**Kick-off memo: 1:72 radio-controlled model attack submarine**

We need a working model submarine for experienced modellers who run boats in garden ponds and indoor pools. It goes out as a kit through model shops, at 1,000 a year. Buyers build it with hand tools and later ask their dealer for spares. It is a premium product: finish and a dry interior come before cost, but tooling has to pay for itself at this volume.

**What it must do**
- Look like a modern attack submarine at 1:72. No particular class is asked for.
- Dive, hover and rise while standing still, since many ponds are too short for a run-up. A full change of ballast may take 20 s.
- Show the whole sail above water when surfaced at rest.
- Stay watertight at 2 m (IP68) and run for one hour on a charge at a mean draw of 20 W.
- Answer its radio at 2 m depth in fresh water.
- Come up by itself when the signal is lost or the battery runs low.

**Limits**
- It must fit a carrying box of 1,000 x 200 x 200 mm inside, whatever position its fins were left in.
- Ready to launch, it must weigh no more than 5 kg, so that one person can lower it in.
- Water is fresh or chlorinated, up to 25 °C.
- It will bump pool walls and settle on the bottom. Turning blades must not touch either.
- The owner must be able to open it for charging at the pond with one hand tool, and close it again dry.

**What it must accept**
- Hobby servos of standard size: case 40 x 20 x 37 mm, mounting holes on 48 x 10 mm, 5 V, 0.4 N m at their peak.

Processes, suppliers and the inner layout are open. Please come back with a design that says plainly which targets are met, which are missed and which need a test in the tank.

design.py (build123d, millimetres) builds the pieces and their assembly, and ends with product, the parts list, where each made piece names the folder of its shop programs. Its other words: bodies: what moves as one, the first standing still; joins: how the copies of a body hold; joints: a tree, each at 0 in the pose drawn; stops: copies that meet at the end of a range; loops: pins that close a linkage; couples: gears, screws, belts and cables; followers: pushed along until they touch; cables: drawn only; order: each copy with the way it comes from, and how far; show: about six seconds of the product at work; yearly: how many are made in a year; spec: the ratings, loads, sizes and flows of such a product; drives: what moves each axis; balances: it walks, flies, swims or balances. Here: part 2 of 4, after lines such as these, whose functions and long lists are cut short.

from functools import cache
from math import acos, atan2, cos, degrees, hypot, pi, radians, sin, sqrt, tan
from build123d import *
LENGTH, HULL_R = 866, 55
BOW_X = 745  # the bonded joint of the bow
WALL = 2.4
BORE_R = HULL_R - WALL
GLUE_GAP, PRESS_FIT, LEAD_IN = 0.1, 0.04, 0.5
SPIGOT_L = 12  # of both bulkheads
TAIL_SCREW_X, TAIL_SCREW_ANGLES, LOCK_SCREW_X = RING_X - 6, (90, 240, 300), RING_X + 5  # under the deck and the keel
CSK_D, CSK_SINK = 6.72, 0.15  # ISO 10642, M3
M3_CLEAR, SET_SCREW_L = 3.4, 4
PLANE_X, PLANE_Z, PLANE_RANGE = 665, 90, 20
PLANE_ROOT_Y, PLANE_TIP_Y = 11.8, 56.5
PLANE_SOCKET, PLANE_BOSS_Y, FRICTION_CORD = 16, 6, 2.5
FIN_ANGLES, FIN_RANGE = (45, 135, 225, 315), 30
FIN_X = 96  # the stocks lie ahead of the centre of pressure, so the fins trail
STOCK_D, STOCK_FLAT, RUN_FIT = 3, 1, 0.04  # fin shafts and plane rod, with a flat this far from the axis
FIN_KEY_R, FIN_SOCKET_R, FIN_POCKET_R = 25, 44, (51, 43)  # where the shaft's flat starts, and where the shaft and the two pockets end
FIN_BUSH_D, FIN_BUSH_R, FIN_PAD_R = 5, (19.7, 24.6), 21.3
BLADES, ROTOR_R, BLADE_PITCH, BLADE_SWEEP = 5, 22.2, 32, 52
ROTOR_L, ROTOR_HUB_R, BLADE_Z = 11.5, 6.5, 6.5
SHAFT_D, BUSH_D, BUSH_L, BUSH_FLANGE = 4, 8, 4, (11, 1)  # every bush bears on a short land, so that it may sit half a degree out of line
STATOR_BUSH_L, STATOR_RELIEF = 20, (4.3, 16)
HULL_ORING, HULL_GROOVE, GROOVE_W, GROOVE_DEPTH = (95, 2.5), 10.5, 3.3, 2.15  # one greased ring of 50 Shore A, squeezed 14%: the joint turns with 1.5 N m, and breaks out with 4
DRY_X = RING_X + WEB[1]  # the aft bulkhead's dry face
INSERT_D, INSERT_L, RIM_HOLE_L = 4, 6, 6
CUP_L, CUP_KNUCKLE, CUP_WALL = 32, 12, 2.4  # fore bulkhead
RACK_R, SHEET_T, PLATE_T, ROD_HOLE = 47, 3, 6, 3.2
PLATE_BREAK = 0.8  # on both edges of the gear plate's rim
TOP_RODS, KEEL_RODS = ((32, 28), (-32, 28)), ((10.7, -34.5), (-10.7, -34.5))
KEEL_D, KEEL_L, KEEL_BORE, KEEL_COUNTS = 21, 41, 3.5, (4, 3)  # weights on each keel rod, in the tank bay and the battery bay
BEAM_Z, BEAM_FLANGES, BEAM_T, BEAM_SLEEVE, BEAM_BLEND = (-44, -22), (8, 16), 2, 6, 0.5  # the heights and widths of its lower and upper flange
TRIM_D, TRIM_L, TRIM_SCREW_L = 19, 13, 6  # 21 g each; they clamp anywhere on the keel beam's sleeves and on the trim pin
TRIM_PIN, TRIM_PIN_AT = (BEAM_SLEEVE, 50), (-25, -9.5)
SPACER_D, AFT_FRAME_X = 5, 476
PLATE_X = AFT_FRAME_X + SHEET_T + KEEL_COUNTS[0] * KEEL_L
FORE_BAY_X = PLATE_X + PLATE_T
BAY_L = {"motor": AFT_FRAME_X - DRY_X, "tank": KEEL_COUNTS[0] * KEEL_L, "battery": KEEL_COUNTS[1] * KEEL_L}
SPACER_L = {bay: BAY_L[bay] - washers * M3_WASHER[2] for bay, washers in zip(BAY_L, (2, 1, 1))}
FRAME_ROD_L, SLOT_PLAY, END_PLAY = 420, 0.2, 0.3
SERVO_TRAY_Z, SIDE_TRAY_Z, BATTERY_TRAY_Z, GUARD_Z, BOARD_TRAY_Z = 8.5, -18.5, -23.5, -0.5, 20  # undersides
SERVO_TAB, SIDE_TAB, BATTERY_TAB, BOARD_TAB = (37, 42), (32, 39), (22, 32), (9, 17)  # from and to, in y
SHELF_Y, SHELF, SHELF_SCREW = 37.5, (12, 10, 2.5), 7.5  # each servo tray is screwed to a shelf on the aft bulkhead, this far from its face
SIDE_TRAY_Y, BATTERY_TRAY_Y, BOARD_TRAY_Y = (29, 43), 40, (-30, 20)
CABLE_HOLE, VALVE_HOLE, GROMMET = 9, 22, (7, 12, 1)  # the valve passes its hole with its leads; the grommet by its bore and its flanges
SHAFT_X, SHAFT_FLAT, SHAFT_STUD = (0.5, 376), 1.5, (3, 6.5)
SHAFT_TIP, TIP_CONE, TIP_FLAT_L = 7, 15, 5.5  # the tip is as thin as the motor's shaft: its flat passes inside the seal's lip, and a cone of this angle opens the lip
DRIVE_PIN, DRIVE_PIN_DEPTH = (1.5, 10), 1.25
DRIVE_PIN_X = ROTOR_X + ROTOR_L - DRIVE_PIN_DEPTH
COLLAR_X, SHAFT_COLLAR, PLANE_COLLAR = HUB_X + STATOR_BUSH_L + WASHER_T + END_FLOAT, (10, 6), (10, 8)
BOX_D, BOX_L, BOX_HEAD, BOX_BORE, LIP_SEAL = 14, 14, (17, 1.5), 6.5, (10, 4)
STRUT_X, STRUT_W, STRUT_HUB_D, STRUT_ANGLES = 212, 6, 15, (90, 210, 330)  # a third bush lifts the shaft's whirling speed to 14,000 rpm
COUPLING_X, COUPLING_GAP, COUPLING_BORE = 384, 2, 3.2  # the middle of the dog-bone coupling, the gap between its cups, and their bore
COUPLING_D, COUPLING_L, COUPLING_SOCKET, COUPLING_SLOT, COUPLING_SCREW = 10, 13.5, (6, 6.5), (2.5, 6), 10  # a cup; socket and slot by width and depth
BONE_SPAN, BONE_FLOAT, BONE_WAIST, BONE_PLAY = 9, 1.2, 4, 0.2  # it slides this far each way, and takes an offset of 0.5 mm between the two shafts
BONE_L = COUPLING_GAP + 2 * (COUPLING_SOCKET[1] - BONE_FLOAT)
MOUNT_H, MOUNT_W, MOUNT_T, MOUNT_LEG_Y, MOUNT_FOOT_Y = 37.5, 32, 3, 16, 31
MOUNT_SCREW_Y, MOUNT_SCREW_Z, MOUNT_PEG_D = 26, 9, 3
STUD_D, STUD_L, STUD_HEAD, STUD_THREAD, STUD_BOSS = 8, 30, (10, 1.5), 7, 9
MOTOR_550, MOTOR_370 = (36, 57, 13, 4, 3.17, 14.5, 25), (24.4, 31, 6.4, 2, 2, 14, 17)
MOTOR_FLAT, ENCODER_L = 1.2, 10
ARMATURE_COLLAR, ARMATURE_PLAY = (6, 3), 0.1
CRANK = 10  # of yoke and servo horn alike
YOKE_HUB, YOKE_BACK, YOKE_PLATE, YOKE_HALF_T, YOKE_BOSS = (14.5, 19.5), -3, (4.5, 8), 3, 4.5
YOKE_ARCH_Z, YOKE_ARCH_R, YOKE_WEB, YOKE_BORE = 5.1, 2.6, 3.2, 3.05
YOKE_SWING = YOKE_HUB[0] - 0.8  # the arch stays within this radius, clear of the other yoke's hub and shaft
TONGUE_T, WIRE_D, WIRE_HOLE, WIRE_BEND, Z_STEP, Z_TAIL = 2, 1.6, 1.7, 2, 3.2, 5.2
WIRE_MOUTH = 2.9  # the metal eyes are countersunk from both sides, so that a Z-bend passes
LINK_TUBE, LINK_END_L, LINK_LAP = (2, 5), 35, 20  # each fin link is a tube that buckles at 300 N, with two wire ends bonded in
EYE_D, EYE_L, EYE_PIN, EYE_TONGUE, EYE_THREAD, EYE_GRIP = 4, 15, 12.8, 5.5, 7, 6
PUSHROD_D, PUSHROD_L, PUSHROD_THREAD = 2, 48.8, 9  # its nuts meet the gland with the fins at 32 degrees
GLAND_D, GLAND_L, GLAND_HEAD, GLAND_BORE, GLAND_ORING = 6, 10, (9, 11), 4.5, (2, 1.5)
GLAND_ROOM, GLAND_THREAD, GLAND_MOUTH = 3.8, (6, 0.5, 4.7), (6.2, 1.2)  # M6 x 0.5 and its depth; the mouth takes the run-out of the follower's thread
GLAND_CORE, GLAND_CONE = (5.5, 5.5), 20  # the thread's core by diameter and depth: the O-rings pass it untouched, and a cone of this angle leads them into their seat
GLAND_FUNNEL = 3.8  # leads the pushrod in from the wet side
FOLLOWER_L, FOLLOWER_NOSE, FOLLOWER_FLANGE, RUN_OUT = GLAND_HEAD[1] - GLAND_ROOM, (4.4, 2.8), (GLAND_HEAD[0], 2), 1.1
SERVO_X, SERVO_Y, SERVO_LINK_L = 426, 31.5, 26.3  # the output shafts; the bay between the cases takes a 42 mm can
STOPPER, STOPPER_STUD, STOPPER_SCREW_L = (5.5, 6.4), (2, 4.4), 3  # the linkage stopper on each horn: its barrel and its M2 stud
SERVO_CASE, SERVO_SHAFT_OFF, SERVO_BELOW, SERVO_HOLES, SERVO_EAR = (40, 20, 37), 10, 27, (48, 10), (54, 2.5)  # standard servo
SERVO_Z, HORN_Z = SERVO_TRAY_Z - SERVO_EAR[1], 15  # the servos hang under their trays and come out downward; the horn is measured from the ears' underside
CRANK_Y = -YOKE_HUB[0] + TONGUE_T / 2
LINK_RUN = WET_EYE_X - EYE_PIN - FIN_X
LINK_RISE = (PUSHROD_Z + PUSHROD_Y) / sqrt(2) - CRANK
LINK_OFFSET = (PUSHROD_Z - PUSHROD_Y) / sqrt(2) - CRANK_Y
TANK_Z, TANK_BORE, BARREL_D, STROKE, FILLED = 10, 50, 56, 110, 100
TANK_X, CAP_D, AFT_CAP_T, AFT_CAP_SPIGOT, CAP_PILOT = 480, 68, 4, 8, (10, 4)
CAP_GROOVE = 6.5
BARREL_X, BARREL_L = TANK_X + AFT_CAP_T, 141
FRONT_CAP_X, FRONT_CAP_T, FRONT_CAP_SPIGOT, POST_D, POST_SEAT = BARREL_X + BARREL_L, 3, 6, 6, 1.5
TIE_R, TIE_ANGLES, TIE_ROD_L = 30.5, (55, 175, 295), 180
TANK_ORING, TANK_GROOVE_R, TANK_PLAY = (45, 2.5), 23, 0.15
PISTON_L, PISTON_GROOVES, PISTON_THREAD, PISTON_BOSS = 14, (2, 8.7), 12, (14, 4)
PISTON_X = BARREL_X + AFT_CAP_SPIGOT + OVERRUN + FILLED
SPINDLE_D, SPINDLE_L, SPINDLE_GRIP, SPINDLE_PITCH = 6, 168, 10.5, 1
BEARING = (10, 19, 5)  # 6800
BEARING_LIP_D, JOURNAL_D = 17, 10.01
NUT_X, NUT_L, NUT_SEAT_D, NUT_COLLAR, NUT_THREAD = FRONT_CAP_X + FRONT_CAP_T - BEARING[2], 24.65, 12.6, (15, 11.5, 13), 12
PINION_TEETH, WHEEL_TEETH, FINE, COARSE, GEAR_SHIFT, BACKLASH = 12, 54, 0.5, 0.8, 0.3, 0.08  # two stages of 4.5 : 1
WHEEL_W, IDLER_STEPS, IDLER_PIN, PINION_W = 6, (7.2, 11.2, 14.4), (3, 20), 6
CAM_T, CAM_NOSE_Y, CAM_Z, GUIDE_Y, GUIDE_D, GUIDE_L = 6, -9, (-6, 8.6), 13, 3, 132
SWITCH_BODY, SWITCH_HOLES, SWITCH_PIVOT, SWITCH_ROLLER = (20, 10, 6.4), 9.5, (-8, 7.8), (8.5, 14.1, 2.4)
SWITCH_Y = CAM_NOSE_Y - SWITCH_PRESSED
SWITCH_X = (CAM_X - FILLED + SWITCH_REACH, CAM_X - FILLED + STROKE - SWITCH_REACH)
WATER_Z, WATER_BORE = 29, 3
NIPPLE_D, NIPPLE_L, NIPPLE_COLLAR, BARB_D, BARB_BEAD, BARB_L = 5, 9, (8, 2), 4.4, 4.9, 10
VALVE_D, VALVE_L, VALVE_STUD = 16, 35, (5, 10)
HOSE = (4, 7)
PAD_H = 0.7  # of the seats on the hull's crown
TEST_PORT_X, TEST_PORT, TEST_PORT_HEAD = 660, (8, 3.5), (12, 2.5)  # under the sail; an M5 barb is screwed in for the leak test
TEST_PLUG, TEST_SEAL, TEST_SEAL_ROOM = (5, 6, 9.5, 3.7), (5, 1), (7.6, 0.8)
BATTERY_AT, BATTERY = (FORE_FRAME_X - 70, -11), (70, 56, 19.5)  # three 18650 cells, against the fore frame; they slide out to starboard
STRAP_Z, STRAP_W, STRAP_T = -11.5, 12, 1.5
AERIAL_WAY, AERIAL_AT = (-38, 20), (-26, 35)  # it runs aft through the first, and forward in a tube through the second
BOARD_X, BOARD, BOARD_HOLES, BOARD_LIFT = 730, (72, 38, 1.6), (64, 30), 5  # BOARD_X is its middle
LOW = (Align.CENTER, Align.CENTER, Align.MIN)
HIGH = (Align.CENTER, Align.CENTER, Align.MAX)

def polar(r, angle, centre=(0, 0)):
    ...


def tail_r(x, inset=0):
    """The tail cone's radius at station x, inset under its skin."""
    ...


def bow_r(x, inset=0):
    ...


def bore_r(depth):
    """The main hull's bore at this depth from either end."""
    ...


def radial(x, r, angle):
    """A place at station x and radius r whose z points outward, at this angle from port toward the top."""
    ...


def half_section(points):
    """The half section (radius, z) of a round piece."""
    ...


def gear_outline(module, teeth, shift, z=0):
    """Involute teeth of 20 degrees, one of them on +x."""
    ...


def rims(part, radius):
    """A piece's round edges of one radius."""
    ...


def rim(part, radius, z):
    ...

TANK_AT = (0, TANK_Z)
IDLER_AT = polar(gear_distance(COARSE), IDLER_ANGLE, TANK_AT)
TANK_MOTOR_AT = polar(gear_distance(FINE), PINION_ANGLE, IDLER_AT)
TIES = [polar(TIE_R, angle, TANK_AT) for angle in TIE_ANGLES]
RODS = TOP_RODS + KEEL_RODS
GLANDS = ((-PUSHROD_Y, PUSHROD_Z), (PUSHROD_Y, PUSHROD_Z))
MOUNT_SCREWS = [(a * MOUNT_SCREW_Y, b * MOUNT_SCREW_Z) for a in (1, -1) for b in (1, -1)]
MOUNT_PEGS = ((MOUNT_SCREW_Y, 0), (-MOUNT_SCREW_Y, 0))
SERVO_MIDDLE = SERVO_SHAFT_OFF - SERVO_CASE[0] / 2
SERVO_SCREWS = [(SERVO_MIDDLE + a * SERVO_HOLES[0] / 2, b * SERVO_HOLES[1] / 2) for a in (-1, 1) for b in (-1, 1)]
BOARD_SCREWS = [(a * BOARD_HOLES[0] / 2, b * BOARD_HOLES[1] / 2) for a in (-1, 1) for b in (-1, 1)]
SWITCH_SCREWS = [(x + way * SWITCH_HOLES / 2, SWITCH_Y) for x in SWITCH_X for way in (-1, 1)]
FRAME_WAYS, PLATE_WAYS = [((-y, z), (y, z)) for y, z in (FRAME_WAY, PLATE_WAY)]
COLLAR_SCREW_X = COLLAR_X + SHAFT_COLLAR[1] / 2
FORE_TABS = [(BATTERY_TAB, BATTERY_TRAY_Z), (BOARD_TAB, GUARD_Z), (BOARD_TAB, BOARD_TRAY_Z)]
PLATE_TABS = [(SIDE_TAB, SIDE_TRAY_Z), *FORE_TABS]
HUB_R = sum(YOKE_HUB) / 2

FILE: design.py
def make_fore_bulkhead():
    """With z = 0 at the bow's joint. Its cup carries the front of the rack."""
    seat_r = RACK_R + 0.2
    with BuildPart() as bulkhead:
        with BuildSketch(Plane.XZ):
            with BuildLine():
                aft_r, fore_r = bore_r(SPIGOT_L) - GLUE_GAP, bow_r(BOW_X + SPIGOT_L, WALL) - GLUE_GAP
                Polyline((seat_r + CUP_WALL, CUP_L), (seat_r + CUP_WALL + 0.2, SPIGOT_L + 3.5), (fore_r, SPIGOT_L), (BORE_R - GLUE_GAP, 0), (aft_r, LEAD_IN - SPIGOT_L), (aft_r - LEAD_IN, -SPIGOT_L),
                         (aft_r - CUP_WALL / 2, -SPIGOT_L), (aft_r - CUP_WALL, 3 - SPIGOT_L), (fore_r - CUP_WALL, SPIGOT_L - 1), (seat_r + 0.2, SPIGOT_L + 2.5), (seat_r, CUP_L))
                for wall in (0, CUP_WALL):
                    ThreePointArc((seat_r + wall, CUP_L), polar(CUP_KNUCKLE + wall, 30, (seat_r - CUP_KNUCKLE, CUP_L)), knuckle := polar(CUP_KNUCKLE + wall, 65, (seat_r - CUP_KNUCKLE, CUP_L)))
                    crown_r = knuckle[0] / cos(radians(65))
                    RadiusArc(knuckle, top := (0, knuckle[1] + crown_r * (1 - sin(radians(65)))), -crown_r)
                Line(top, (0, top[1] - CUP_WALL))
            make_face()
        revolve(axis=Axis.Z)
    return bulkhead.part


def tube(bore, outside, length):
    with BuildPart() as piece:
        Cylinder(outside / 2, length, align=LOW)
        Hole(bore / 2)
    return piece.part


def collar(bore, sizes):
    """A collar with one M3 hole, toward +x."""
    d, length = sizes
    with BuildPart() as piece:
        add(tube(bore, d, length))
        chamfer(rims(piece, d / 2) + rims(piece, bore / 2), 0.3)
        with Locations(Plane((0, 0, length / 2), z_dir=(1, 0, 0))):
            Cylinder(1.5, d, align=LOW, mode=Mode.SUBTRACT)
    return piece.part


def flatted_rod(d, length, flat, spans):
    """A ground rod with flats toward +x."""
    with BuildPart() as rod:
        Cylinder((d - RUN_FIT) / 2, length, align=LOW)
        chamfer(rod.edges().filter_by(GeomType.CIRCLE), 0.3)
        for start, end in spans:
            with Locations((flat, 0, start)):
                Box(d, d, end - start, align=(Align.MIN, Align.CENTER, Align.MIN), mode=Mode.SUBTRACT)
    return rod.part


# Shaft line

def blade_section(y):
    """A blade's section at y from the axis. Both edges are radial lines, so the pitch is the same at every radius."""
    reach, rise = y * tan(radians(BLADE_SWEEP / 2)), BLADE_PITCH * BLADE_SWEEP / 720
    edge, middle = 0.45, 1.35 - 0.022 * y
    with BuildSketch(Plane((0, y, BLADE_Z), (1, 0, 0), (0, -1, 0))) as section:
        with BuildLine():
            for way in (1, -1):
                ThreePointArc((-reach, rise + way * edge), (0, way * middle), (reach, way * edge - rise))
                Line((way * reach, edge - way * rise), (way * reach, -edge - way * rise))
        make_face()
    return section.sketch


def make_rotor():
    rise = BLADE_PITCH * BLADE_SWEEP / 720
    with BuildPart() as rotor:
        blade = loft([blade_section(y) for y in (ROTOR_HUB_R - 2, ROTOR_R + 1)], ruled=True)
        for k in range(1, BLADES):
            add(blade.rotate(Axis.Z, k * 360 / BLADES))
        Cylinder(ROTOR_R, ROTOR_L, align=LOW, mode=Mode.INTERSECT)
        revolve(half_section([(0, 0), (ROTOR_HUB_R - 2, 0), (ROTOR_HUB_R, BLADE_Z - rise - 0.6), (ROTOR_HUB_R, BLADE_Z + rise + 0.6), (ROTOR_HUB_R - 0.1, ROTOR_L), (0, ROTOR_L)]), Axis.Z)
        Hole(SHAFT_D / 2)
        with BuildSketch(Plane.XY.offset(ROTOR_L)):  # takes the drive pin, and shuts it in
            Rectangle(DRIVE_PIN[0] + 0.1, DRIVE_PIN[1] + 0.2)
        extrude(amount=-DRIVE_PIN_DEPTH - DRIVE_PIN[0] / 2, mode=Mode.SUBTRACT)
    return rotor.part


def shaft_flats():
    """The collar's flat, and the coupling's."""
    length, collar_z = SHAFT_X[1] - SHAFT_X[0], COLLAR_SCREW_X - SHAFT_X[0]
    return (collar_z - 2.5, collar_z + 2.5), (length - TIP_FLAT_L, length)


def shaft_tip(d):
    """The tip's outline (radius, z), from the shaft's fore end to where its cone reaches the diameter d."""
    length, tip_r = SHAFT_X[1] - SHAFT_X[0], MOTOR_550[4] / 2
    return [(tip_r - 0.3, length), (tip_r, length - 0.3), (tip_r, length - SHAFT_TIP), (d / 2, length - SHAFT_TIP - (d / 2 - tip_r) / tan(radians(TIP_CONE)))]


def make_drive_shaft():
    (stud_d, stud_l), (collar_flat, (flat_z, length)) = SHAFT_STUD, shaft_flats()
    with BuildPart() as shaft:
        add(flatted_rod(SHAFT_D, length, SHAFT_FLAT, [collar_flat]))
        revolve(half_section([*shaft_tip(SHAFT_D + 1), (SHAFT_D, length)]), Axis.Z, mode=Mode.SUBTRACT)
        with Locations((MOTOR_FLAT, 0, flat_z)):
            Box(SHAFT_D, SHAFT_D, TIP_FLAT_L, align=(Align.MIN, Align.CENTER, Align.MIN), mode=Mode.SUBTRACT)
        add(tube(stud_d, 2 * SHAFT_D, stud_l), mode=Mode.SUBTRACT)  # M3
        chamfer(rim(shaft, stud_d / 2, 0), 0.4)
        with Locations(Plane((0, 0, DRIVE_PIN_X - SHAFT_X[0]), z_dir=(0, 1, 0))):
            Hole(DRIVE_PIN[0] / 2)
    return shaft.part


def make_stator_bush():
    """With z = 0 under its flange. Its seat is knurled, and its bore is relieved ahead of the land."""
    seat_r = (BUSH_D + PRESS_FIT) / 2
    with BuildPart() as bush:
        Cylinder(seat_r, STATOR_BUSH_L, align=LOW)
        Cylinder(BUSH_FLANGE[0] / 2, BUSH_FLANGE[1], align=HIGH)
        Hole(SHAFT_D / 2)
        with Locations((0, 0, STATOR_BUSH_L)):
            Hole(STATOR_RELIEF[0] / 2, STATOR_RELIEF[1])
        chamfer(rim(bush, seat_r, STATOR_BUSH_L), 0.3)
    return bush.part


def make_shaft_bush():
    """With z = 0 under its flange, which sets it square while it is bonded."""
    with BuildPart() as bush:
        Cylinder(BUSH_D / 2, BUSH_L, align=LOW)
        Cylinder(BUSH_FLANGE[0] / 2, BUSH_FLANGE[1], align=HIGH)
        Hole(SHAFT_D / 2)
        chamfer(rims(bush, SHAFT_D / 2), LEAD_IN)
        chamfer(rim(bush, BUSH_D / 2, BUSH_L), 0.3)
    return bush.part


def make_shaft_strut():
    """Its three arms stop on ribs in the tail cone, which set it square; the fins' links pass between them."""
    with BuildPart() as strut:
        with BuildSketch():
            for angle in STRUT_ANGLES:
                Rectangle(HULL_R, STRUT_W, rotation=angle, align=(Align.MIN, Align.CENTER))
            Circle(tail_r(STRUT_X, WALL) - GLUE_GAP, mode=Mode.INTERSECT)
            Circle(STRUT_HUB_D / 2)
            Circle(BUSH_D / 2 + GLUE_GAP, mode=Mode.SUBTRACT)
        extrude(amount=SHEET_T)
    return strut.part


def make_shaft_collar():
    return collar(SHAFT_D, SHAFT_COLLAR)


def make_stuffing_box():
    """With z = 0 under its head: a seat for the lip seal, a grease chamber, and a seat in which the bush is bonded."""
    seat_r = (BUSH_D + GLUE_GAP) / 2
    with BuildPart() as stuffing:
        Cylinder(BOX_D / 2, BOX_L, align=HIGH)
        Cylinder(BOX_HEAD[0] / 2, BOX_HEAD[1], align=LOW)
        Hole(BOX_BORE / 2)
        with Locations((0, 0, BOX_HEAD[1])):
            Hole(LIP_SEAL[0] / 2, LIP_SEAL[1])
        with Locations((0, 0, -BOX_L)):
            Hole(seat_r, BUSH_L + 1)
        chamfer(rim(stuffing, BOX_D / 2, -BOX_L) + rim(stuffing, seat_r, -BOX_L) + rim(stuffing, LIP_SEAL[0] / 2, BOX_HEAD[1]) + rim(stuffing, BOX_HEAD[0] / 2, BOX_HEAD[1]), 0.3)
    return stuffing.part


def make_coupling():
    """One of two like cups, with z = 0 at the mouth of its socket; the set screw lies toward +x and the slot along y."""
    with BuildPart() as cup:
        add(tube(COUPLING_BORE, COUPLING_D, COUPLING_L))
        Hole(COUPLING_SOCKET[0] / 2, COUPLING_SOCKET[1])
        chamfer(rims(cup, COUPLING_D / 2) + rim(cup, COUPLING_SOCKET[0] / 2, 0) + rim(cup, COUPLING_BORE / 2, COUPLING_L), 0.3)
        Box(COUPLING_SLOT[0], 2 * COUPLING_D, COUPLING_SLOT[1], align=LOW, mode=Mode.SUBTRACT)
        with Locations(Plane((0, 0, COUPLING_SCREW), z_dir=(1, 0, 0))):
            Cylinder(1.5, COUPLING_D, align=LOW, mode=Mode.SUBTRACT)  # M3
    return cup.part


def make_dog_bone():
    """A ball with a cross pin for each cup, about its middle."""
    with BuildPart() as bone:
        Cylinder(BONE_WAIST / 2, BONE_SPAN)
        with Locations(*[(0, 0, side * BONE_SPAN / 2) for side in (1, -1)]):
            Sphere((COUPLING_SOCKET[0] - BONE_PLAY) / 2)
            Cylinder((COUPLING_SLOT[0] - BONE_PLAY) / 2, COUPLING_D - 2 * BONE_PLAY, rotation=(90, 0, 0))
        Cylinder(COUPLING_D, BONE_L, mode=Mode.INTERSECT)
    return bone.part


def mount_corners():
    """The hat section of the motor mount."""
    outer_y = MOUNT_LEG_Y + MOUNT_T
    half = [(MOUNT_H - MOUNT_T, MOUNT_LEG_Y), (0, MOUNT_LEG_Y), (0, MOUNT_FOOT_Y), (MOUNT_T, MOUNT_FOOT_Y), (MOUNT_T, outer_y), (MOUNT_H, outer_y)]
    return [(x, -y) for x, y in half[::-1]] + half


def make_motor_mount():
    with BuildPart() as mount:
        with BuildSketch():
            Polygon(*mount_corners(), align=None)
        extrude(amount=MOUNT_W / 2, both=True)
        with Locations(Plane.YZ.offset(MOUNT_H)):
            Hole(MOTOR_550[2] / 2 + 0.025)  # 550 motor's pilot and screws
            with GridLocations(MOTOR_550[6], 0, 2, 1):
                Hole(M3_CLEAR / 2)
            with Locations(*MOUNT_SCREWS):
                Hole(M3_CLEAR / 2)
            with Locations(*MOUNT_PEGS):
                Hole(MOUNT_PEG_D / 2)
    return mount.part


def make_cooling_stud():
    """With z = 0 under its head. Its thread is blind, so no water passes."""
    head_d, head_l = STUD_HEAD
    with BuildPart() as stud:
        Cylinder(STUD_D / 2, STUD_L, align=HIGH)
        Cylinder(head_d / 2, head_l, align=LOW)
        chamfer(rim(stud, STUD_D / 2, -STUD_L), LEAD_IN)
        with Locations((0, 0, head_l)):
            Hole(1.5, STUD_THREAD)  # M3
    return stud.part


# Steering

def yoke_body():
    """The yoke as cast: its y is the fins' axis, and its arch passes round the drive shaft."""
    back, front = YOKE_PLATE
    with BuildPart() as yoke:
        with BuildSketch(Plane.YZ.offset(back)):
            Rectangle(2 * YOKE_HUB[1], YOKE_WEB)
            for r, mode in ((YOKE_ARCH_R + YOKE_WEB, Mode.ADD), (YOKE_ARCH_R, Mode.SUBTRACT)):
                with Locations((0, YOKE_ARCH_Z)):
                    Circle(r, mode=mode)
                    Rectangle(2 * r, YOKE_ARCH_Z + YOKE_WEB / 2, align=(Align.CENTER, Align.MAX), mode=mode)
            with Locations((0, -YOKE_WEB / 2)):
                Rectangle(2 * YOKE_HUB[1], YOKE_WEB, align=(Align.CENTER, Align.MAX), mode=Mode.SUBTRACT)
        extrude(amount=front - back)
        Cylinder(YOKE_SWING, 2 * HULL_R, rotation=(90, 0, 0), mode=Mode.INTERSECT)
        for side in (1, -1):
            with BuildSketch(Plane.XZ.offset(side * HUB_R)):
                Polygon((YOKE_BACK, -YOKE_BOSS), (back, -YOKE_BOSS), (front, -YOKE_HALF_T), (front, YOKE_HALF_T), (YOKE_BACK, YOKE_HALF_T), align=None)
            extrude(amount=(YOKE_HUB[1] - YOKE_HUB[0]) / 2, both=True)
        with BuildSketch(Plane.XZ.offset(-CRANK_Y)):
            eye_r = 2.2
            with Locations((0, CRANK)):
                Circle(eye_r)
            Polygon((-eye_r, -YOKE_HALF_T), (front, -YOKE_HALF_T), (front, CRANK - 4), (1.5, CRANK + 1.6), (-eye_r, CRANK), align=None)
        extrude(amount=TONGUE_T / 2, both=True)
    return yoke.part


def eye_mouths(middle, axis):
    """The two faces of a tongue, at its hole."""
    return [Plane(Vector(middle) + Vector(axis) * side * TONGUE_T / 2, z_dir=Vector(axis) * side).location for side in (1, -1)]


CRANK_EYE, ROD_EYE = eye_mouths((0, CRANK_Y, CRANK), (0, 1, 0)), eye_mouths((0, 0, EYE_PIN), (1, 0, 0))


def hub_faces():
    return [Plane((0, side * YOKE_HUB[1], 0), z_dir=(0, side, 0)).location for side in (1, -1)]


def make_yoke():
    with BuildPart() as yoke:
        add(yoke_body())
        with Locations(*hub_faces()):
            CounterSinkHole(YOKE_BORE / 2, YOKE_BORE / 2 + LEAD_IN, YOKE_HUB[1], 90)
        with Locations(*CRANK_EYE):
            CounterSinkHole(WIRE_HOLE / 2, WIRE_MOUTH / 2, TONGUE_T, 90)
        with Locations(*[(0, side * HUB_R) for side in (1, -1)]):
            Hole(1.5)  # M3
    return yoke.part


def fin_shaft_flats():
    """The flat that keys the fin, and the length of the two cheeks at the hub, of which the set screw takes either."""
    return (FIN_KEY_R - YOKE_HUB[0], FIN_SOCKET_R - YOKE_HUB[0]), YOKE_HUB[1] - YOKE_HUB[0] - 0.8


def make_fin_shaft():
    key, cheek_l = fin_shaft_flats()
    with BuildPart() as shaft:
        add(flatted_rod(STOCK_D, FIN_SOCKET_R - YOKE_HUB[0], STOCK_FLAT, [key]))
        with GridLocations(0, 2 * STOCK_FLAT + STOCK_D, 1, 2):
            Box(STOCK_D, STOCK_D, cheek_l, align=LOW, mode=Mode.SUBTRACT)
    return shaft.part


def make_fin_bush():
    """Its seat is knurled."""
    with BuildPart() as bush:
        add(tube(STOCK_D + 0.05, FIN_BUSH_D + 2 * PRESS_FIT, FIN_BUSH_R[1] - FIN_BUSH_R[0]))
        chamfer(rim(bush, FIN_BUSH_D / 2 + PRESS_FIT, 0), 0.3)
    return bush.part


Z_BEND = [(-Z_TAIL, Z_STEP), (0, Z_STEP), (0, -Z_STEP)]  # the corners of a wire's end; its pin lies along y
SERVO_LINK = Z_BEND + [(SERVO_LINK_L + STOPPER[0], -Z_STEP)]
LINK_SPAN = hypot(LINK_RUN, LINK_RISE)
LINK_SLANT = degrees(atan2(LINK_OFFSET + 2 * Z_STEP, LINK_SPAN))
LINK_END = Z_BEND + [polar(LINK_END_L, LINK_SLANT, Z_BEND[-1])]
LINK_TUBE_L = round(LINK_SPAN / cos(radians(LINK_SLANT)) - 2 * (LINK_END_L - LINK_LAP))


def wire_link(corners):
    with BuildPart() as link:
        with BuildLine() as path:
            FilletPolyline(*corners, radius=WIRE_BEND)
        with BuildSketch(Plane((*corners[0], 0), z_dir=(1, 0, 0))):
            Circle(WIRE_D / 2)
        sweep(path=path.wire())
    return link.part


def make_link_end():
    return wire_link(LINK_END)


def make_link_tube():
    return tube(*LINK_TUBE, LINK_TUBE_L)


def make_servo_link():
    return wire_link(SERVO_LINK)


def make_pushrod():
    with BuildPart() as rod:
        Cylinder(PUSHROD_D / 2, PUSHROD_L, align=LOW)  # M2 at both ends
        chamfer(rod.edges().filter_by(GeomType.CIRCLE), 0.2)
    return rod.part


def make_rod_eye():
    with BuildPart() as eye:
        Cylinder(EYE_D / 2, EYE_L, align=LOW)
        Hole(PUSHROD_D / 2, EYE_THREAD)  # M2
        with Locations(*[(side * (TONGUE_T + EYE_D) / 2, 0, EYE_L) for side in (1, -1)]):
            Box(EYE_D, EYE_D, EYE_TONGUE, align=HIGH, mode=Mode.SUBTRACT)
        with Locations(*ROD_EYE):
            CounterSinkHole(WIRE_HOLE / 2, WIRE_MOUTH / 2, TONGUE_T, 90)
    return eye.part


def make_gland():
    """With z = 0 under its head, which holds two O-rings."""
    core_d, core_l = GLAND_CORE
    with BuildPart() as gland:
        Cylinder(GLAND_D / 2, GLAND_L, align=HIGH)
        Cylinder(GLAND_HEAD[0] / 2, GLAND_HEAD[1], align=LOW)
        Hole(PUSHROD_D / 2 + 0.05)
        with Locations((0, 0, GLAND_HEAD[1] - core_l)):
            CounterSinkHole(GLAND_BORE / 2, core_d / 2, GLAND_HEAD[1] - core_l, 2 * GLAND_CONE)
        with Locations((0, 0, GLAND_HEAD[1])):
            Hole(core_d / 2, core_l)
            Hole(GLAND_THREAD[0] / 2, GLAND_THREAD[2])
            Hole(GLAND_MOUTH[0] / 2, GLAND_MOUTH[1])
        chamfer(rim(gland, GLAND_D / 2, -GLAND_L), 0.3)
        chamfer(rim(gland, PUSHROD_D / 2 + 0.05, -GLAND_L), (GLAND_FUNNEL - PUSHROD_D) / 2 - 0.05)
    return gland.part


def make_gland_follower():
    """With z = 0 under its knurled flange. It screws out, so that the O-rings can be changed."""
    thread_r, thread_l, nose_r = GLAND_THREAD[0] / 2, FOLLOWER_L - FOLLOWER_NOSE[1], FOLLOWER_NOSE[0] / 2
    with BuildPart() as follower:
        revolve(half_section([(0, 0), (thread_r, 0), (thread_r, thread_l - 0.3), (nose_r, thread_l), (nose_r, FOLLOWER_L), (0, FOLLOWER_L)]), Axis.Z)
        Cylinder(FOLLOWER_FLANGE[0] / 2, FOLLOWER_FLANGE[1], align=HIGH)
        Hole(PUSHROD_D / 2 + 0.1)
    return follower.part


def plane_rod_flats():
    length = 2 * (PLANE_ROOT_Y + PLANE_SOCKET)
    return (0, PLANE_SOCKET + 0.3), (length / 2 - 2.5, length / 2 + 2.5), (length - PLANE_SOCKET - 0.3, length)


def make_plane_rod():
    return flatted_rod(STOCK_D, 2 * (PLANE_ROOT_Y + PLANE_SOCKET), STOCK_FLAT, plane_rod_flats())


def make_plane_collar():
    return collar(STOCK_D, PLANE_COLLAR)


# Rack

def tab_slots(*tabs):
    """Round-ended slots for the tabs of trays: (tab, underside of the tray), on both sides. A tab's corners leave it half the play each way."""
    width = SHEET_T + SLOT_PLAY
    corners = sqrt(width**2 - SHEET_T**2)
    with BuildSketch() as slots:
        for (y0, y1), z in tabs:
            with Locations(*[(side * (y0 + y1) / 2, z + SHEET_T / 2) for side in (1, -1)]):
                SlotCenterToCenter(y1 - y0 - corners + SLOT_PLAY, width)
    return slots.sketch


def frame_outline(tabs, ways=()):
    """A frame's disc with its slots and its holes for the rods, the aerial's tube and the cables."""
    slots = tab_slots(*tabs)
    with BuildSketch() as frame:
        Circle(RACK_R)
        with Locations(*RODS, AERIAL_AT):
            Circle(ROD_HOLE / 2, mode=Mode.SUBTRACT)
        for spot in ways:
            with Locations(spot):
                Circle(CABLE_HOLE / 2, mode=Mode.SUBTRACT)
        add(slots, mode=Mode.SUBTRACT)
    return frame.sketch


def make_aft_frame():
    with BuildPart() as frame:
        extrude(frame_outline([(SERVO_TAB, SERVO_TRAY_Z), (SIDE_TAB, SIDE_TRAY_Z)], FRAME_WAYS), SHEET_T)
        for places, d in (([TANK_AT], CAP_PILOT[0] + 0.2), ([(0, WATER_Z)], VALVE_HOLE), (TIES, 7.5), ([AERIAL_WAY], ROD_HOLE)):
            with Locations(*places):
                Hole(d / 2)
    return frame.part


def make_fore_frame():
    with BuildPart() as frame:
        extrude(frame_outline(FORE_TABS), SHEET_T)
        for spot, d in ((TANK_AT, 13), ((GUIDE_Y, TANK_Z), ROD_HOLE)):
            with Locations(spot):
                Hole(d / 2)
        with BuildSketch():  # the battery's strap passes through these
            with Locations(*[(BATTERY_AT[1] + side * (BATTERY[1] + STRAP_T) / 2, STRAP_Z) for side in (1, -1)]):
                RectangleRounded(SHEET_T, STRAP_W + 1, LEAD_IN)
        extrude(amount=SHEET_T, mode=Mode.SUBTRACT)
    return frame.part


def tank_motor_screws():
    return [(TANK_MOTOR_AT[0], TANK_MOTOR_AT[1] + way * MOTOR_370[6] / 2) for way in (1, -1)]


def make_gear_plate():
    """The rack's middle frame, with z = 0 on its aft face."""
    with BuildPart() as plate:
        extrude(frame_outline(PLATE_TABS, PLATE_WAYS), PLATE_T)
        chamfer(rims(plate, RACK_R), PLATE_BREAK)
        with Locations(TANK_AT):
            Hole(BEARING_LIP_D / 2)
            Hole(BEARING[1] / 2, BEARING[2])
        with Locations(*TIES, *tank_motor_screws()):
            Hole(M3_CLEAR / 2)
            Hole(POST_D / 2 + 0.1, POST_SEAT)
        for places, d in (([IDLER_AT, (GUIDE_Y, TANK_Z)], GUIDE_D + RUN_FIT), ([TRIM_PIN_AT], TRIM_PIN[0] + RUN_FIT), ([TANK_MOTOR_AT], MOTOR_370[2] + 0.1)):
            with Locations(*places):
                Hole(d / 2)
        chamfer(rim(plate, BEARING[1] / 2, 0) + rim(plate, (GUIDE_D + RUN_FIT) / 2, 0) + rim(plate, (TRIM_PIN[0] + RUN_FIT) / 2, 0), 0.4)
    return plate.part


def tray(outline, ends):
    """A tray from its outline and its tabbed ends (x, way, tabs)."""
    with BuildPart() as piece:
        with BuildSketch():
            add(outline)
            for x, way, tabs in ends:
                for y0, y1 in tabs:
                    with Locations((x + way * SHEET_T / 2, (y0 + y1) / 2)):
                        Rectangle(SHEET_T, abs(y1 - y0))
        extrude(amount=SHEET_T)
    return piece.part


def both_sides(tab):
    return [tab, (-tab[0], -tab[1])]


def make_servo_tray():
    """With x = 0 at the servo's shaft. The same piece, turned over, serves the other side."""
    aft, fore, inner, outer = DRY_X + END_PLAY - SERVO_X, AFT_FRAME_X - SERVO_X, SERVO_Y - 9.5, RACK_R - 1.7
    seat_in, seat_out = SHELF_Y - SHELF[1] / 2, SHELF_Y + SHELF[1] / 2
    with BuildSketch() as outline:
        Polygon((aft, seat_in), (aft + 10, seat_in), (aft + 17, inner), (fore - 26, inner), (fore - 13, 35), (fore, 35), (fore, outer), (aft + 14, outer), (aft + 10, seat_out), (aft, seat_out), align=None)
        with Locations((SERVO_MIDDLE, SERVO_Y)):
            RectangleRounded(SERVO_CASE[0] + 0.6, SERVO_CASE[1] + 0.6, 0.5, mode=Mode.SUBTRACT)
        with Locations(*[(x, SERVO_Y + y) for x, y in SERVO_SCREWS], (DRY_X + SHELF_SCREW - SERVO_X, SHELF_Y)):
            Circle(M3_CLEAR / 2, mode=Mode.SUBTRACT)
    return tray(outline.sketch, [(fore, 1, [SERVO_TAB])])


def make_side_tray():
    """With x = 0 on the aft frame's fore face."""
    length = BAY_L["tank"] - END_PLAY
    with BuildSketch() as outline:
        with Locations((0, SIDE_TRAY_Y[0])):
            Rectangle(length, SIDE_TRAY_Y[1] - SIDE_TRAY_Y[0], align=Align.MIN)
    return tray(outline.sketch, [(0, -1, [SIDE_TAB]), (length, 1, [SIDE_TAB])])


def make_battery_tray():
    """With x = 0 on the gear plate's fore face."""
    length = BAY_L["battery"]
    with BuildSketch() as outline:
        with Locations((END_PLAY, 0)):
            Rectangle(length - END_PLAY, 2 * BATTERY_TRAY_Y, align=(Align.MIN, Align.CENTER))
            RectangleRounded(14, 35, 2, mode=Mode.SUBTRACT)  # clears a tie rod's nut
    return tray(outline.sketch, [(END_PLAY, -1, both_sides(BATTERY_TAB)), (length, 1, both_sides(BATTERY_TAB))])


def make_battery_guard():
    """It holds the battery down, and parts it from the cam and the spindle; x = 0 on the gear plate's fore face."""
    length = BAY_L["battery"]
    with BuildSketch() as outline:
        with Locations((END_PLAY, 0)):
            Rectangle(length - END_PLAY, 2 * BOARD_TAB[1], align=(Align.MIN, Align.CENTER))
    return tray(outline.sketch, [(END_PLAY, -1, both_sides(BOARD_TAB)), (length, 1, both_sides(BOARD_TAB))])

def board_tray_blank():
    """As cut from the sheet, with x = 0 on the gear plate's fore face."""
    length = BAY_L["battery"]
    with BuildSketch() as outline:
        with Locations((END_PLAY, BOARD_TRAY_Y[0])):
            Rectangle(length - END_PLAY, BOARD_TRAY_Y[1] - BOARD_TRAY_Y[0], align=Align.MIN)
        with Locations((BOARD_X - FORE_BAY_X - 10, BOARD_TRAY_Y[0])):
            RectangleRounded(36, 20, 3, mode=Mode.SUBTRACT)  # the leads come up here
        with Locations(*[(x - FORE_BAY_X, y) for x, y in SWITCH_SCREWS]):
            SlotCenterToCenter(2, 2.2, mode=Mode.SUBTRACT)  # the end switches are set along these
    return tray(outline.sketch, [(END_PLAY, -1, both_sides(BOARD_TAB)), (length, 1, both_sides(BOARD_TAB))])


def board_tray_holes():
    return [Plane((BOARD_X - FORE_BAY_X + x, y, 0), z_dir=(0, 0, -1)).location for x, y in BOARD_SCREWS]


def make_board_tray():
    with BuildPart() as piece:
        add(board_tray_blank())
        with Locations(*board_tray_holes()):
            CounterSinkHole(M3_CLEAR / 2, CSK_D / 2 + CSK_SINK, 2 * SHEET_T, 90)
    return piece.part


def make_spacer(bay):
    return tube(ROD_HOLE, SPACER_D, SPACER_L[bay])


def beam_section():
    """An upright I with a sleeve on each side, in the rack's y and z."""
    (rod_y, rod_z), _ = KEEL_RODS
    with BuildSketch() as section:
        with Locations((0, BEAM_Z[0])):
            Rectangle(BEAM_T, BEAM_Z[1] - BEAM_Z[0], align=(Align.CENTER, Align.MIN))
        for z, width, side in zip(BEAM_Z, BEAM_FLANGES, (Align.MIN, Align.MAX)):
            with Locations((0, z)):
                Rectangle(width, BEAM_T, align=(Align.CENTER, side))
        with Locations((0, rod_z)):
            Rectangle(2 * rod_y, BEAM_T)
        with Locations(*KEEL_RODS):
            Circle(BEAM_SLEEVE / 2)
        fillet([corner for corner in section.vertices() if abs(corner.X) < rod_y], BEAM_BLEND)
        with Locations(*KEEL_RODS):
            Circle(M3_CLEAR / 2, mode=Mode.SUBTRACT)
    return section.sketch


def make_keel_beam():
    with BuildPart() as beam:
        extrude(beam_section(), BAY_L["motor"])
    return beam.part


def make_keel_weight():
    with BuildPart() as weight:
        add(tube(KEEL_BORE, KEEL_D, KEEL_L))
        chamfer(weight.edges().filter_by(GeomType.CIRCLE), LEAD_IN)
    return weight.part


def make_trim_weight():
    """About its middle. It goes on from the side by its slot, which opens toward +y, and a set screw from +x clamps it."""
    with BuildPart() as weight:
        with BuildSketch():
            Circle(TRIM_D / 2)
            with Locations((0, TRIM_D / 2)):
                SlotCenterToCenter(TRIM_D, BEAM_SLEEVE + SLOT_PLAY, rotation=90, mode=Mode.SUBTRACT)
        extrude(amount=TRIM_L / 2, both=True)
        with Locations(Plane.YZ):
            Cylinder(1.5, TRIM_D, align=LOW, mode=Mode.SUBTRACT)  # M3
    return weight.part


# Piston tank

def make_tank_barrel():
    with BuildPart() as barrel:
        add(tube(TANK_BORE, BARREL_D, BARREL_L))
        chamfer(rims(barrel, TANK_BORE / 2), 0.8)
    return barrel.part


def from_tank(places):
    return [(y, z - TANK_Z) for y, z in places]


def make_tank_cap():
    """The wet cap, with z = 0 on its aft face."""
    spigot_r, top = TANK_BORE / 2 - TANK_PLAY, AFT_CAP_T + AFT_CAP_SPIGOT
    with BuildPart() as cap:
        Cylinder(CAP_D / 2, AFT_CAP_T, align=LOW)
        Cylinder(spigot_r, top, align=LOW)
        Cylinder(CAP_PILOT[0] / 2, CAP_PILOT[1], align=HIGH)
        chamfer(rim(cap, spigot_r, top) + rim(cap, CAP_PILOT[0] / 2, -CAP_PILOT[1]), LEAD_IN)
        with Locations((0, 0, CAP_GROOVE)):
            add(tube(2 * TANK_GROOVE_R, CAP_D, GROOVE_W), mode=Mode.SUBTRACT)
        with Locations(*from_tank(TIES)):
            Hole(ROD_HOLE / 2)
        with Locations((0, 0, top)):
            Hole(PISTON_BOSS[0] / 2 + 0.5, PISTON_BOSS[1])
        with Locations((0, WATER_Z - TANK_Z)):
            Hole(VALVE_STUD[0] / 2)  # M5, near the top of the bore so that air leaves
    return cap.part


def front_cap_body(stock=0):
    """The dry cap, with z = 0 on the barrel's end. Before boring, it has stock in the bearing's seat."""
    spigot_r, seat_r, floor = TANK_BORE / 2 - TANK_PLAY, BEARING[1] / 2 - stock, FRONT_CAP_T - BEARING[2]
    post_h = PLATE_X + POST_SEAT - FRONT_CAP_X - FRONT_CAP_T
    with BuildPart() as cap:
        revolve(half_section([(BEARING_LIP_D / 2, floor), (BEARING_LIP_D / 2, floor - 2), (12, floor - 2), (12.1, 0), (spigot_r - 2.3, 0), (spigot_r - 2.2, -FRONT_CAP_SPIGOT), (spigot_r - LEAD_IN, -FRONT_CAP_SPIGOT),
                              (spigot_r - 0.06, LEAD_IN - FRONT_CAP_SPIGOT), (spigot_r, 0), (CAP_D / 2, 0), (CAP_D / 2, FRONT_CAP_T), (BEARING[1] / 2 + LEAD_IN, FRONT_CAP_T),
                              (seat_r + stock / 3, FRONT_CAP_T - LEAD_IN - stock * 2 / 3), (seat_r, floor)]), Axis.Z)
        with Locations(*[(*at, FRONT_CAP_T) for at in from_tank(TIES)]):
            Cone(POST_D / 2 + 0.2, POST_D / 2, post_h, align=LOW)
        with PolarLocations(17, 3, TIE_ANGLES[0] + 60):
            Hole(2.5)  # the air behind the piston goes into the hull
        with Locations((*from_tank([IDLER_AT])[0], FRONT_CAP_T - 0.6)):  # clears the gate's mark on the idler's end
            add(tube(4.4, 9, 1), mode=Mode.SUBTRACT)
    return cap.part


def make_front_cap():
    with BuildPart() as cap:
        add(front_cap_body())
        with Locations(*from_tank(TIES)):
            Hole(ROD_HOLE / 2)
    return cap.part


def make_piston():
    r = TANK_BORE / 2 - TANK_PLAY
    with BuildPart() as piston:
        Cylinder(r, PISTON_L, align=LOW)
        Cylinder(PISTON_BOSS[0] / 2, PISTON_BOSS[1], align=HIGH)  # closes the thread's hole
        chamfer(rims(piston, r) + rim(piston, PISTON_BOSS[0] / 2, -PISTON_BOSS[1]), LEAD_IN)
        with Locations(*[(0, 0, z) for z in PISTON_GROOVES]):
            add(tube(2 * TANK_GROOVE_R, BARREL_D, GROOVE_W), mode=Mode.SUBTRACT)
        with Locations((0, 0, PISTON_L)):
            Hole(SPINDLE_D / 2, PISTON_THREAD)  # M6, blind
    return piston.part


def make_spindle_nut():
    """Journals for two bearings, a knurled seat for the wheel, and an M6 thread at its aft end."""
    journal_r, width = JOURNAL_D / 2, BEARING[2]
    with BuildPart() as nut:
        Cylinder(journal_r, NUT_L, align=LOW)
        for d, start, end in ((NUT_SEAT_D, width, NUT_L - width), NUT_COLLAR):
            with Locations((0, 0, start)):
                Cylinder(d / 2, end - start, align=LOW)
        chamfer(rim(nut, journal_r, 0) + rim(nut, journal_r, NUT_L) + rim(nut, NUT_SEAT_D / 2, width), 0.3)
        Hole(SPINDLE_D / 2)
        with Locations((0, 0, NUT_L)):
            Hole(SPINDLE_D / 2 + 0.25, NUT_L - NUT_THREAD)
    return nut.part


def make_nut_wheel():
    hub_r, rim_r, recess = NUT_SEAT_D / 2 + 2.5, COARSE * (WHEEL_TEETH / 2 - 4), (WHEEL_W - 2.5) / 2
    with BuildPart() as wheel:
        extrude(gear_outline(COARSE, WHEEL_TEETH, -GEAR_SHIFT), WHEEL_W)
        Hole(NUT_SEAT_D / 2 - 0.045)
        with Locations((0, 0, 0), (0, 0, WHEEL_W - recess)):
            add(tube(2 * hub_r, 2 * rim_r, recess), mode=Mode.SUBTRACT)
    return wheel.part


def make_idler():
    """The coarse pinion and the fine wheel in one."""
    pinion_w, wheel_top, length = IDLER_STEPS
    with BuildPart() as idler:
        extrude(gear_outline(COARSE, PINION_TEETH, GEAR_SHIFT), pinion_w)
        extrude(gear_outline(FINE, WHEEL_TEETH, -GEAR_SHIFT, pinion_w), wheel_top - pinion_w)
        with Locations((0, 0, wheel_top - 1.5)):
            Cylinder(FINE * (WHEEL_TEETH / 2 - 5), 1.5, align=LOW, mode=Mode.SUBTRACT)
            Cone(3.3, 3.2, length - wheel_top + 1.5, align=LOW)
        Hole(IDLER_PIN[0] / 2 + 0.075)
    return idler.part


def make_pinion():
    with BuildPart() as pinion:
        extrude(gear_outline(FINE, PINION_TEETH, GEAR_SHIFT), PINION_W)
        Hole(MOTOR_370[4] / 2)
        chamfer(rim(pinion, MOTOR_370[4] / 2, PINION_W), 0.3)
    return pinion.part


def cam_outline():
    with BuildSketch(Plane.XY.offset(CAM_Z[0])) as outline:
        with Locations((0, CAM_NOSE_Y + CAM_T / 2)):
            Circle(CAM_T / 2)
            Rectangle(CAM_T, GUIDE_Y + 4 - CAM_NOSE_Y - CAM_T / 2, align=(Align.CENTER, Align.MIN))
    return outline.sketch


def make_switch_cam():
    """It rides on the guide rod, which keeps the spindle from turning, and its nose works the end switches."""
    with BuildPart() as cam:
        extrude(cam_outline(), CAM_Z[1] - CAM_Z[0])
        with Locations(Plane.YZ):
            Hole(SPINDLE_D / 2 + 0.1)
            with Locations((GUIDE_Y, 0)):
                Hole(ROD_HOLE / 2)
    return cam.part


def barb(start, way=1):
    """The half section of a barb for a 4 mm hose, from z = start."""
    return [(r, start + way * z) for r, z in ((BARB_D / 2, 0), (BARB_D / 2, BARB_L - 4.5), (BARB_BEAD / 2, BARB_L - 3.5), (BARB_BEAD / 2, BARB_L - 2.5), (HOSE[0] / 2, BARB_L), (WATER_BORE / 2, BARB_L))]


def make_nipple():
    """With z = 0 under its collar."""
    collar_r, collar_l = NIPPLE_COLLAR[0] / 2, NIPPLE_COLLAR[1]
    with BuildPart() as nipple:
        revolve(half_section([(WATER_BORE / 2, -NIPPLE_L), (NIPPLE_D / 2 - 0.3, -NIPPLE_L), (NIPPLE_D / 2, 0.3 - NIPPLE_L), (NIPPLE_D / 2, 0), (collar_r, 0), (collar_r, collar_l), *barb(collar_l)]), Axis.Z)
    return nipple.part


def make_test_port():
    """With z = 0 under its head, which has a recess for the plug's O-ring."""
    (d, length), (head_d, head_l) = TEST_PORT, TEST_PORT_HEAD
    with BuildPart() as port:
        Cylinder(d / 2, length, align=HIGH)
        Cylinder(head_d / 2, head_l, align=LOW)
        chamfer(rim(port, d / 2, -length), 0.3)
        Hole(TEST_PLUG[0] / 2)  # M5
        with Locations((0, 0, head_l)):
            Hole(TEST_SEAL_ROOM[0] / 2, TEST_SEAL_ROOM[1])
    return port.part


def make_ballast_board():
    with BuildPart() as board:
        with BuildSketch():
            RectangleRounded(*BOARD[:2], 2)
            with Locations(*BOARD_SCREWS):
                Circle(ROD_HOLE / 2, mode=Mode.SUBTRACT)
        extrude(amount=BOARD[2])
    return board.part


# Bought parts, to their catalogue sizes

def make_screw(d, length, head_d, head_h, socket=0):
    """A cap or pan head screw; socket is the key's size, or 0 for a cross recess."""
    with BuildPart() as screw:
        Cylinder(d / 2, length, align=HIGH)
        Cylinder(head_d / 2, head_h, align=LOW)
        chamfer(rim(screw, d / 2, -length), 0.12 * d)
        fillet(rim(screw, head_d / 2, head_h), 0.25 if socket else head_h / 2)
        with BuildSketch(Plane.XY.offset(head_h)):
            if socket:
                RegularPolygon(socket / 2, 6, major_radius=False)
            else:
                for angle in (0, 90):
                    Rectangle(head_d / 2, d / 5, rotation=angle)
        extrude(amount=-head_h / 2, mode=Mode.SUBTRACT)
    return screw.part


def make_countersunk_screw(d, length):
    with BuildPart() as screw:
        revolve(half_section([(0, 0), (CSK_D / 2, 0), (d / 2, (d - CSK_D) / 2), (d / 2, 0.3 - length), (d / 2 - 0.3, -length), (0, -length)]), Axis.Z)
        with BuildSketch():
            RegularPolygon(1, 6, major_radius=False)
        extrude(amount=-1.3, mode=Mode.SUBTRACT)
    return screw.part


def make_set_screw(d, length):
    with BuildPart() as screw:
        Cylinder(d / 2, length, align=HIGH)
        chamfer(rim(screw, d / 2, -length), 0.12 * d)
        with BuildSketch():
            RegularPolygon(d / 4, 6, major_radius=False)
        extrude(amount=-1.2, mode=Mode.SUBTRACT)
    return screw.part


def make_rod(d, length, align=HIGH):
    with BuildPart() as rod:
        Cylinder(d / 2, length, align=align)
        chamfer(rod.edges().filter_by(GeomType.CIRCLE), min(d, length) / 10)
    return rod.part


def make_nut(d, across, height, nylon=0):
    with BuildPart() as nut:
        with BuildSketch():
            RegularPolygon(across / 2, 6, major_radius=False)
        extrude(amount=height)
        if nylon:
            Cylinder(across / 2 - 0.15, height + nylon, align=LOW)
        Hole(d / 2)
    return nut.part


def make_insert(length):
    with BuildPart() as insert:
        Cylinder(INSERT_D / 2, length, align=HIGH)
        Hole(1.5)
    return insert.part


def make_oring(bore, cord):
    with BuildPart() as ring:
        Torus((bore + cord) / 2, cord / 2)
    return ring.part


def make_lip_seal():
    r, width = LIP_SEAL[0] / 2 + 0.1, LIP_SEAL[1]  # its rubber jacket is oversize
    with BuildPart() as seal:
        revolve(half_section([(r, 0), (r, width), (2.4, width), (2.4, 1.8), (SHAFT_D / 2 - 0.2, 1), (2.4, 0.2), (3.1, 0.2), (3.1, 2.8), (4, 2.8), (4, 0)]), Axis.Z)
    return seal.part


def make_motor_can(sizes, encoder=0):
    """With z = 0 on its face and the shaft toward +z; screw holes and solder tags lie on x. An encoder's cap covers the tags."""
    d, length, pilot_d, pilot_l, shaft_d, _, holes = sizes
    with BuildPart() as can:
        Cylinder(d / 2, length + encoder, align=HIGH)
        fillet(rim(can, d / 2, 0), 1)
        Cylinder(pilot_d / 2, pilot_l, align=LOW)
        Cylinder(pilot_d / 2, length + pilot_l, align=HIGH)
        Hole(shaft_d / 2 + 0.03)
        with Locations((0, 0, -ARMATURE_COLLAR[1])):
            Cylinder(ARMATURE_COLLAR[0] / 2 + LEAD_IN, ARMATURE_COLLAR[1] + 2 * ARMATURE_PLAY, mode=Mode.SUBTRACT)
        with GridLocations(holes, 0, 2, 1):
            Hole(1.5, 4.5)
        with Locations((0, 0, -length)):
            with GridLocations(holes, 0, 2, 1):
                Box(0.5, 3, 5, align=HIGH)
    return can.part


def make_motor_shaft(sizes, flat=0):
    """With a flat toward +x, or else with a knurled tip."""
    _, length, _, pilot_l, shaft_d, shaft_l, _ = sizes
    with BuildPart() as shaft:
        Cylinder(shaft_d / 2, length + pilot_l, align=HIGH)
        Cylinder(shaft_d / 2, shaft_l, align=LOW)
        with Locations((0, 0, -ARMATURE_COLLAR[1])):
            Cylinder(ARMATURE_COLLAR[0] / 2, ARMATURE_COLLAR[1])
        with Locations((flat, 0, shaft_l)):
            if flat:
                Box(shaft_d, shaft_d, 8, align=(Align.MIN, Align.CENTER, Align.MAX), mode=Mode.SUBTRACT)
            else:
                Cylinder(shaft_d / 2 + 0.006, PINION_W, align=HIGH)
    return shaft.part


def make_servo():
    """With its origin on the output shaft, under the ears."""
    with BuildPart() as case:
        with BuildSketch(Plane.XY.offset(-SERVO_BELOW)):
            with Locations((SERVO_MIDDLE, 0)):
                RectangleRounded(*SERVO_CASE[:2], 1.5)
        extrude(amount=SERVO_CASE[2])
        with BuildSketch():
            with Locations((SERVO_MIDDLE, 0)):
                RectangleRounded(SERVO_EAR[0], SERVO_CASE[1] - 2, 1.5)
            with Locations(*SERVO_SCREWS):
                Circle(2.1, mode=Mode.SUBTRACT)
        extrude(amount=SERVO_EAR[1])
        Cylinder(5.5, HORN_Z - 3, align=LOW)
        with Locations((0, 0, HORN_Z - 3)):
            Hole(3, 6)
    return case.part


def make_servo_output():
    """The splined shaft with its horn, which points along +x."""
    with BuildPart() as output:
        with BuildSketch(Plane.XY.offset(HORN_Z - TONGUE_T / 2)):
            Circle(4.2)
            Polygon((0, -3.8), (CRANK, -2.6), (CRANK, 2.6), (0, 3.8), align=None)
            with Locations((CRANK, 0)):
                Circle(2.6)
                Circle(STOPPER_STUD[0] / 2 + 0.05, mode=Mode.SUBTRACT)
        extrude(amount=TONGUE_T)
        for r, start, end in ((2.95, -8.8, -1), (4.2, -2.8, 0), (2.5, 0, 2.2)):
            with Locations((0, 0, HORN_Z + start)):
                Cylinder(r, end - start, align=LOW)
    return output.part


def make_link_stopper():
    """With z = 0 under its barrel. The link passes through it along x, under an M3 set screw."""
    wire_z = Z_STEP - TONGUE_T / 2 - GLUE_GAP
    with BuildPart() as stopper:
        Cylinder(STOPPER[0] / 2, STOPPER[1], align=LOW)
        Cylinder(STOPPER_STUD[0] / 2, STOPPER_STUD[1], align=HIGH)
        with Locations((0, 0, wire_z)):
            Cylinder(WIRE_HOLE / 2, 2 * STOPPER[0], rotation=(0, 90, 0), mode=Mode.SUBTRACT)
            Cylinder(1.5, STOPPER[1], align=LOW, mode=Mode.SUBTRACT)
    return stopper.part


def make_end_switch():
    """With its origin between the screw holes; its lever stands toward +y."""
    length, height, width = SWITCH_BODY
    with BuildPart() as switch:
        with Locations((0, height / 2 - 2.9)):
            Box(length, height, width)
        with Locations((0, -2.9)):
            with GridLocations(8, 0, 3, 1):
                Box(0.5, 3.6, 3, align=(Align.CENTER, Align.MAX, Align.CENTER))
        with Locations(*[(*SWITCH_PIVOT, side * (width / 2 - 0.6)) for side in (1, -1)]):
            Box(3, 2.6, 1.2)
        with Locations(SWITCH_PIVOT):
            Hole(0.55)
        with GridLocations(SWITCH_HOLES, 0, 2, 1):
            Hole(1.2)
    return switch.part


def make_switch_lever():
    with BuildPart() as lever:
        with BuildSketch():
            with BuildLine():
                Line(SWITCH_PIVOT, SWITCH_ROLLER[:2])
            trace(line_width=0.4)
            with Locations(SWITCH_ROLLER[:2]):
                Circle(SWITCH_ROLLER[2])
        extrude(amount=1.8, both=True)
        with Locations(SWITCH_PIVOT):
            Cylinder(0.5, SWITCH_BODY[2])
    return lever.part


def make_valve():
    """An in-line solenoid valve with z = 0 on its sealing face, an M5 outlet and a barb for its inlet."""
    stud_r, stud_l, r = VALVE_STUD[0] / 2, VALVE_STUD[1], VALVE_D / 2
    seal_groove = [(stud_r, -0.8), (stud_r + 1.3, -0.8), (stud_r + 1.3, 0)]
    with BuildPart() as valve:
        revolve(half_section([(WATER_BORE / 2, stud_l), (stud_r, stud_l), *seal_groove, (5, 0), (5, -2), (r, -2), (r, -VALVE_L), *barb(-VALVE_L, -1)]), Axis.Z)
    return valve.part


def make_hose_clip():
    with BuildPart() as clip:
        add(tube(HOSE[1] - 0.3, HOSE[1] + 0.9, 4))
        with Locations(*[(side * 1.5, HOSE[1] / 2 - 0.2) for side in (1, -1)]):
            Box(0.6, 3.5, 4, align=(Align.CENTER, Align.MIN, Align.MIN))
    return clip.part


def make_grommet():
    """With z = 0 on the plate's face."""
    bore, flange_d, flange_t = GROMMET
    with BuildPart() as grommet:
        Cylinder(CABLE_HOLE / 2, PLATE_T, align=LOW)
        with Locations((0, 0, -flange_t), (0, 0, PLATE_T)):
            Cylinder(flange_d / 2, flange_t, align=LOW)
        Hole(bore / 2)
    return grommet.part


def make_case(sizes, fins=0):
    """An electric unit, from the middle of its aft lower edge; cooling fins are cut into its port side."""
    length, width, height = sizes
    with BuildPart() as case:
        Box(length, width, height, align=(Align.MIN, Align.CENTER, Align.MIN))
        fillet(case.edges().filter_by(Axis.X), 1)
        for k in range(fins):
            with Locations((length / 2, width / 2, (k + 1) * height / (fins + 1))):
                Box(length - 8, 6, 1.6, mode=Mode.SUBTRACT)
    return case.part


def make_strap():
    """It runs round the battery and the fore frame; x = 0 on the battery's aft face."""
    length = BATTERY[0] + SHEET_T
    with BuildPart() as strap:
        with BuildSketch():
            with Locations((length / 2, 0)):
                RectangleRounded(length + 2 * STRAP_T, BATTERY[1] + 2 * STRAP_T, STRAP_T)
                Rectangle(length, BATTERY[1], mode=Mode.SUBTRACT)
        extrude(amount=STRAP_W / 2, both=True)
    return strap.part


# Places in the boat, which lies on the floor with its bow toward +x

BOAT = Pos(0, 0, HULL_R)


def at(x, y=0, z=0):
    return BOAT * Pos(x, y, z)


def forward(x, y=0, z=0, turn=0):
    """A place whose z points forward and whose x points to port."""
    return at(x, y, z) * Plane.YZ.location * Rot(0, 0, turn)


def astern(x, y=0, z=0, turn=0):
    return forward(x, y, z, turn) * Rot(180, 0, 0)


def point(place, x=0, y=0, z=0):
    return [round(v, 3) for v in (place * Pos(x, y, z)).position]


def way(place, x=0, y=0, z=0):
    return [round(v, 5) for v in (place * Pos(x, y, z)).position - place.position]


SIDES = (-1, 1)  # pair A is steered from starboard, pair B from port
YOKES = [at(FIN_X) * Rot(0, 0, turn) * Rot(FIN_ANGLES[0], 0, 0) for turn in (0, 180)]
PAIR_PLANES = [at(FIN_X) * Rot(angle, 0, 0) for angle in FIN_ANGLES[:2]]  # y is the pair's axis
FIN_LINKS = [place * Pos(0, CRANK_Y, -side * CRANK) * Rot(0, side * degrees(atan2(LINK_RISE, LINK_RUN)), 0) for place, side in zip(PAIR_PLANES, SIDES)]
LINK_TUBES = [place * Pos(LINK_SPAN / 2, LINK_OFFSET / 2) * Rot(0, 0, LINK_SLANT) * Rot(0, 90, 0) for place in FIN_LINKS]  # from their middles
SERVOS = [at(SERVO_X, side * SERVO_Y, SERVO_Z) for side in SIDES]
SERVO_LINKS = [at(SERVO_X - SERVO_LINK_L, *gland) * Rot(-90, 0, 0) for gland in GLANDS]
PLANES = at(PLANE_X, 0, PLANE_Z)
PLANE_ROD = PLANES * Plane((0, 0, 0), (-1, 0, 0), (0, 1, 0)).location
SWITCHES = [at(x, SWITCH_Y, BOARD_TRAY_Z - SWITCH_BODY[2] / 2) * Rot(0, turn, 0) for x, turn in zip(SWITCH_X, (180, 0))]
BOARD_Z = BOARD_TRAY_Z + SHEET_T + BOARD_LIFT
SIDE_FLOOR, BATTERY_FLOOR = SIDE_TRAY_Z + SHEET_T, BATTERY_TRAY_Z + SHEET_T
BAY_X = (AFT_FRAME_X + SHEET_T, FORE_BAY_X)
TAIL_SCREWS = [BOAT * radial(TAIL_SCREW_X, tail_r(TAIL_SCREW_X) - CSK_SINK, angle) for angle in TAIL_SCREW_ANGLES]
LOCK_TOP = at(LOCK_SCREW_X, 0, HULL_R + PAD_H)
SHELF_SEATS = [at(DRY_X + SHELF_SCREW, side * SHELF_Y, SERVO_TRAY_Z) for side in SIDES]
SPINDLE_X = PISTON_X + PISTON_L - SPINDLE_GRIP
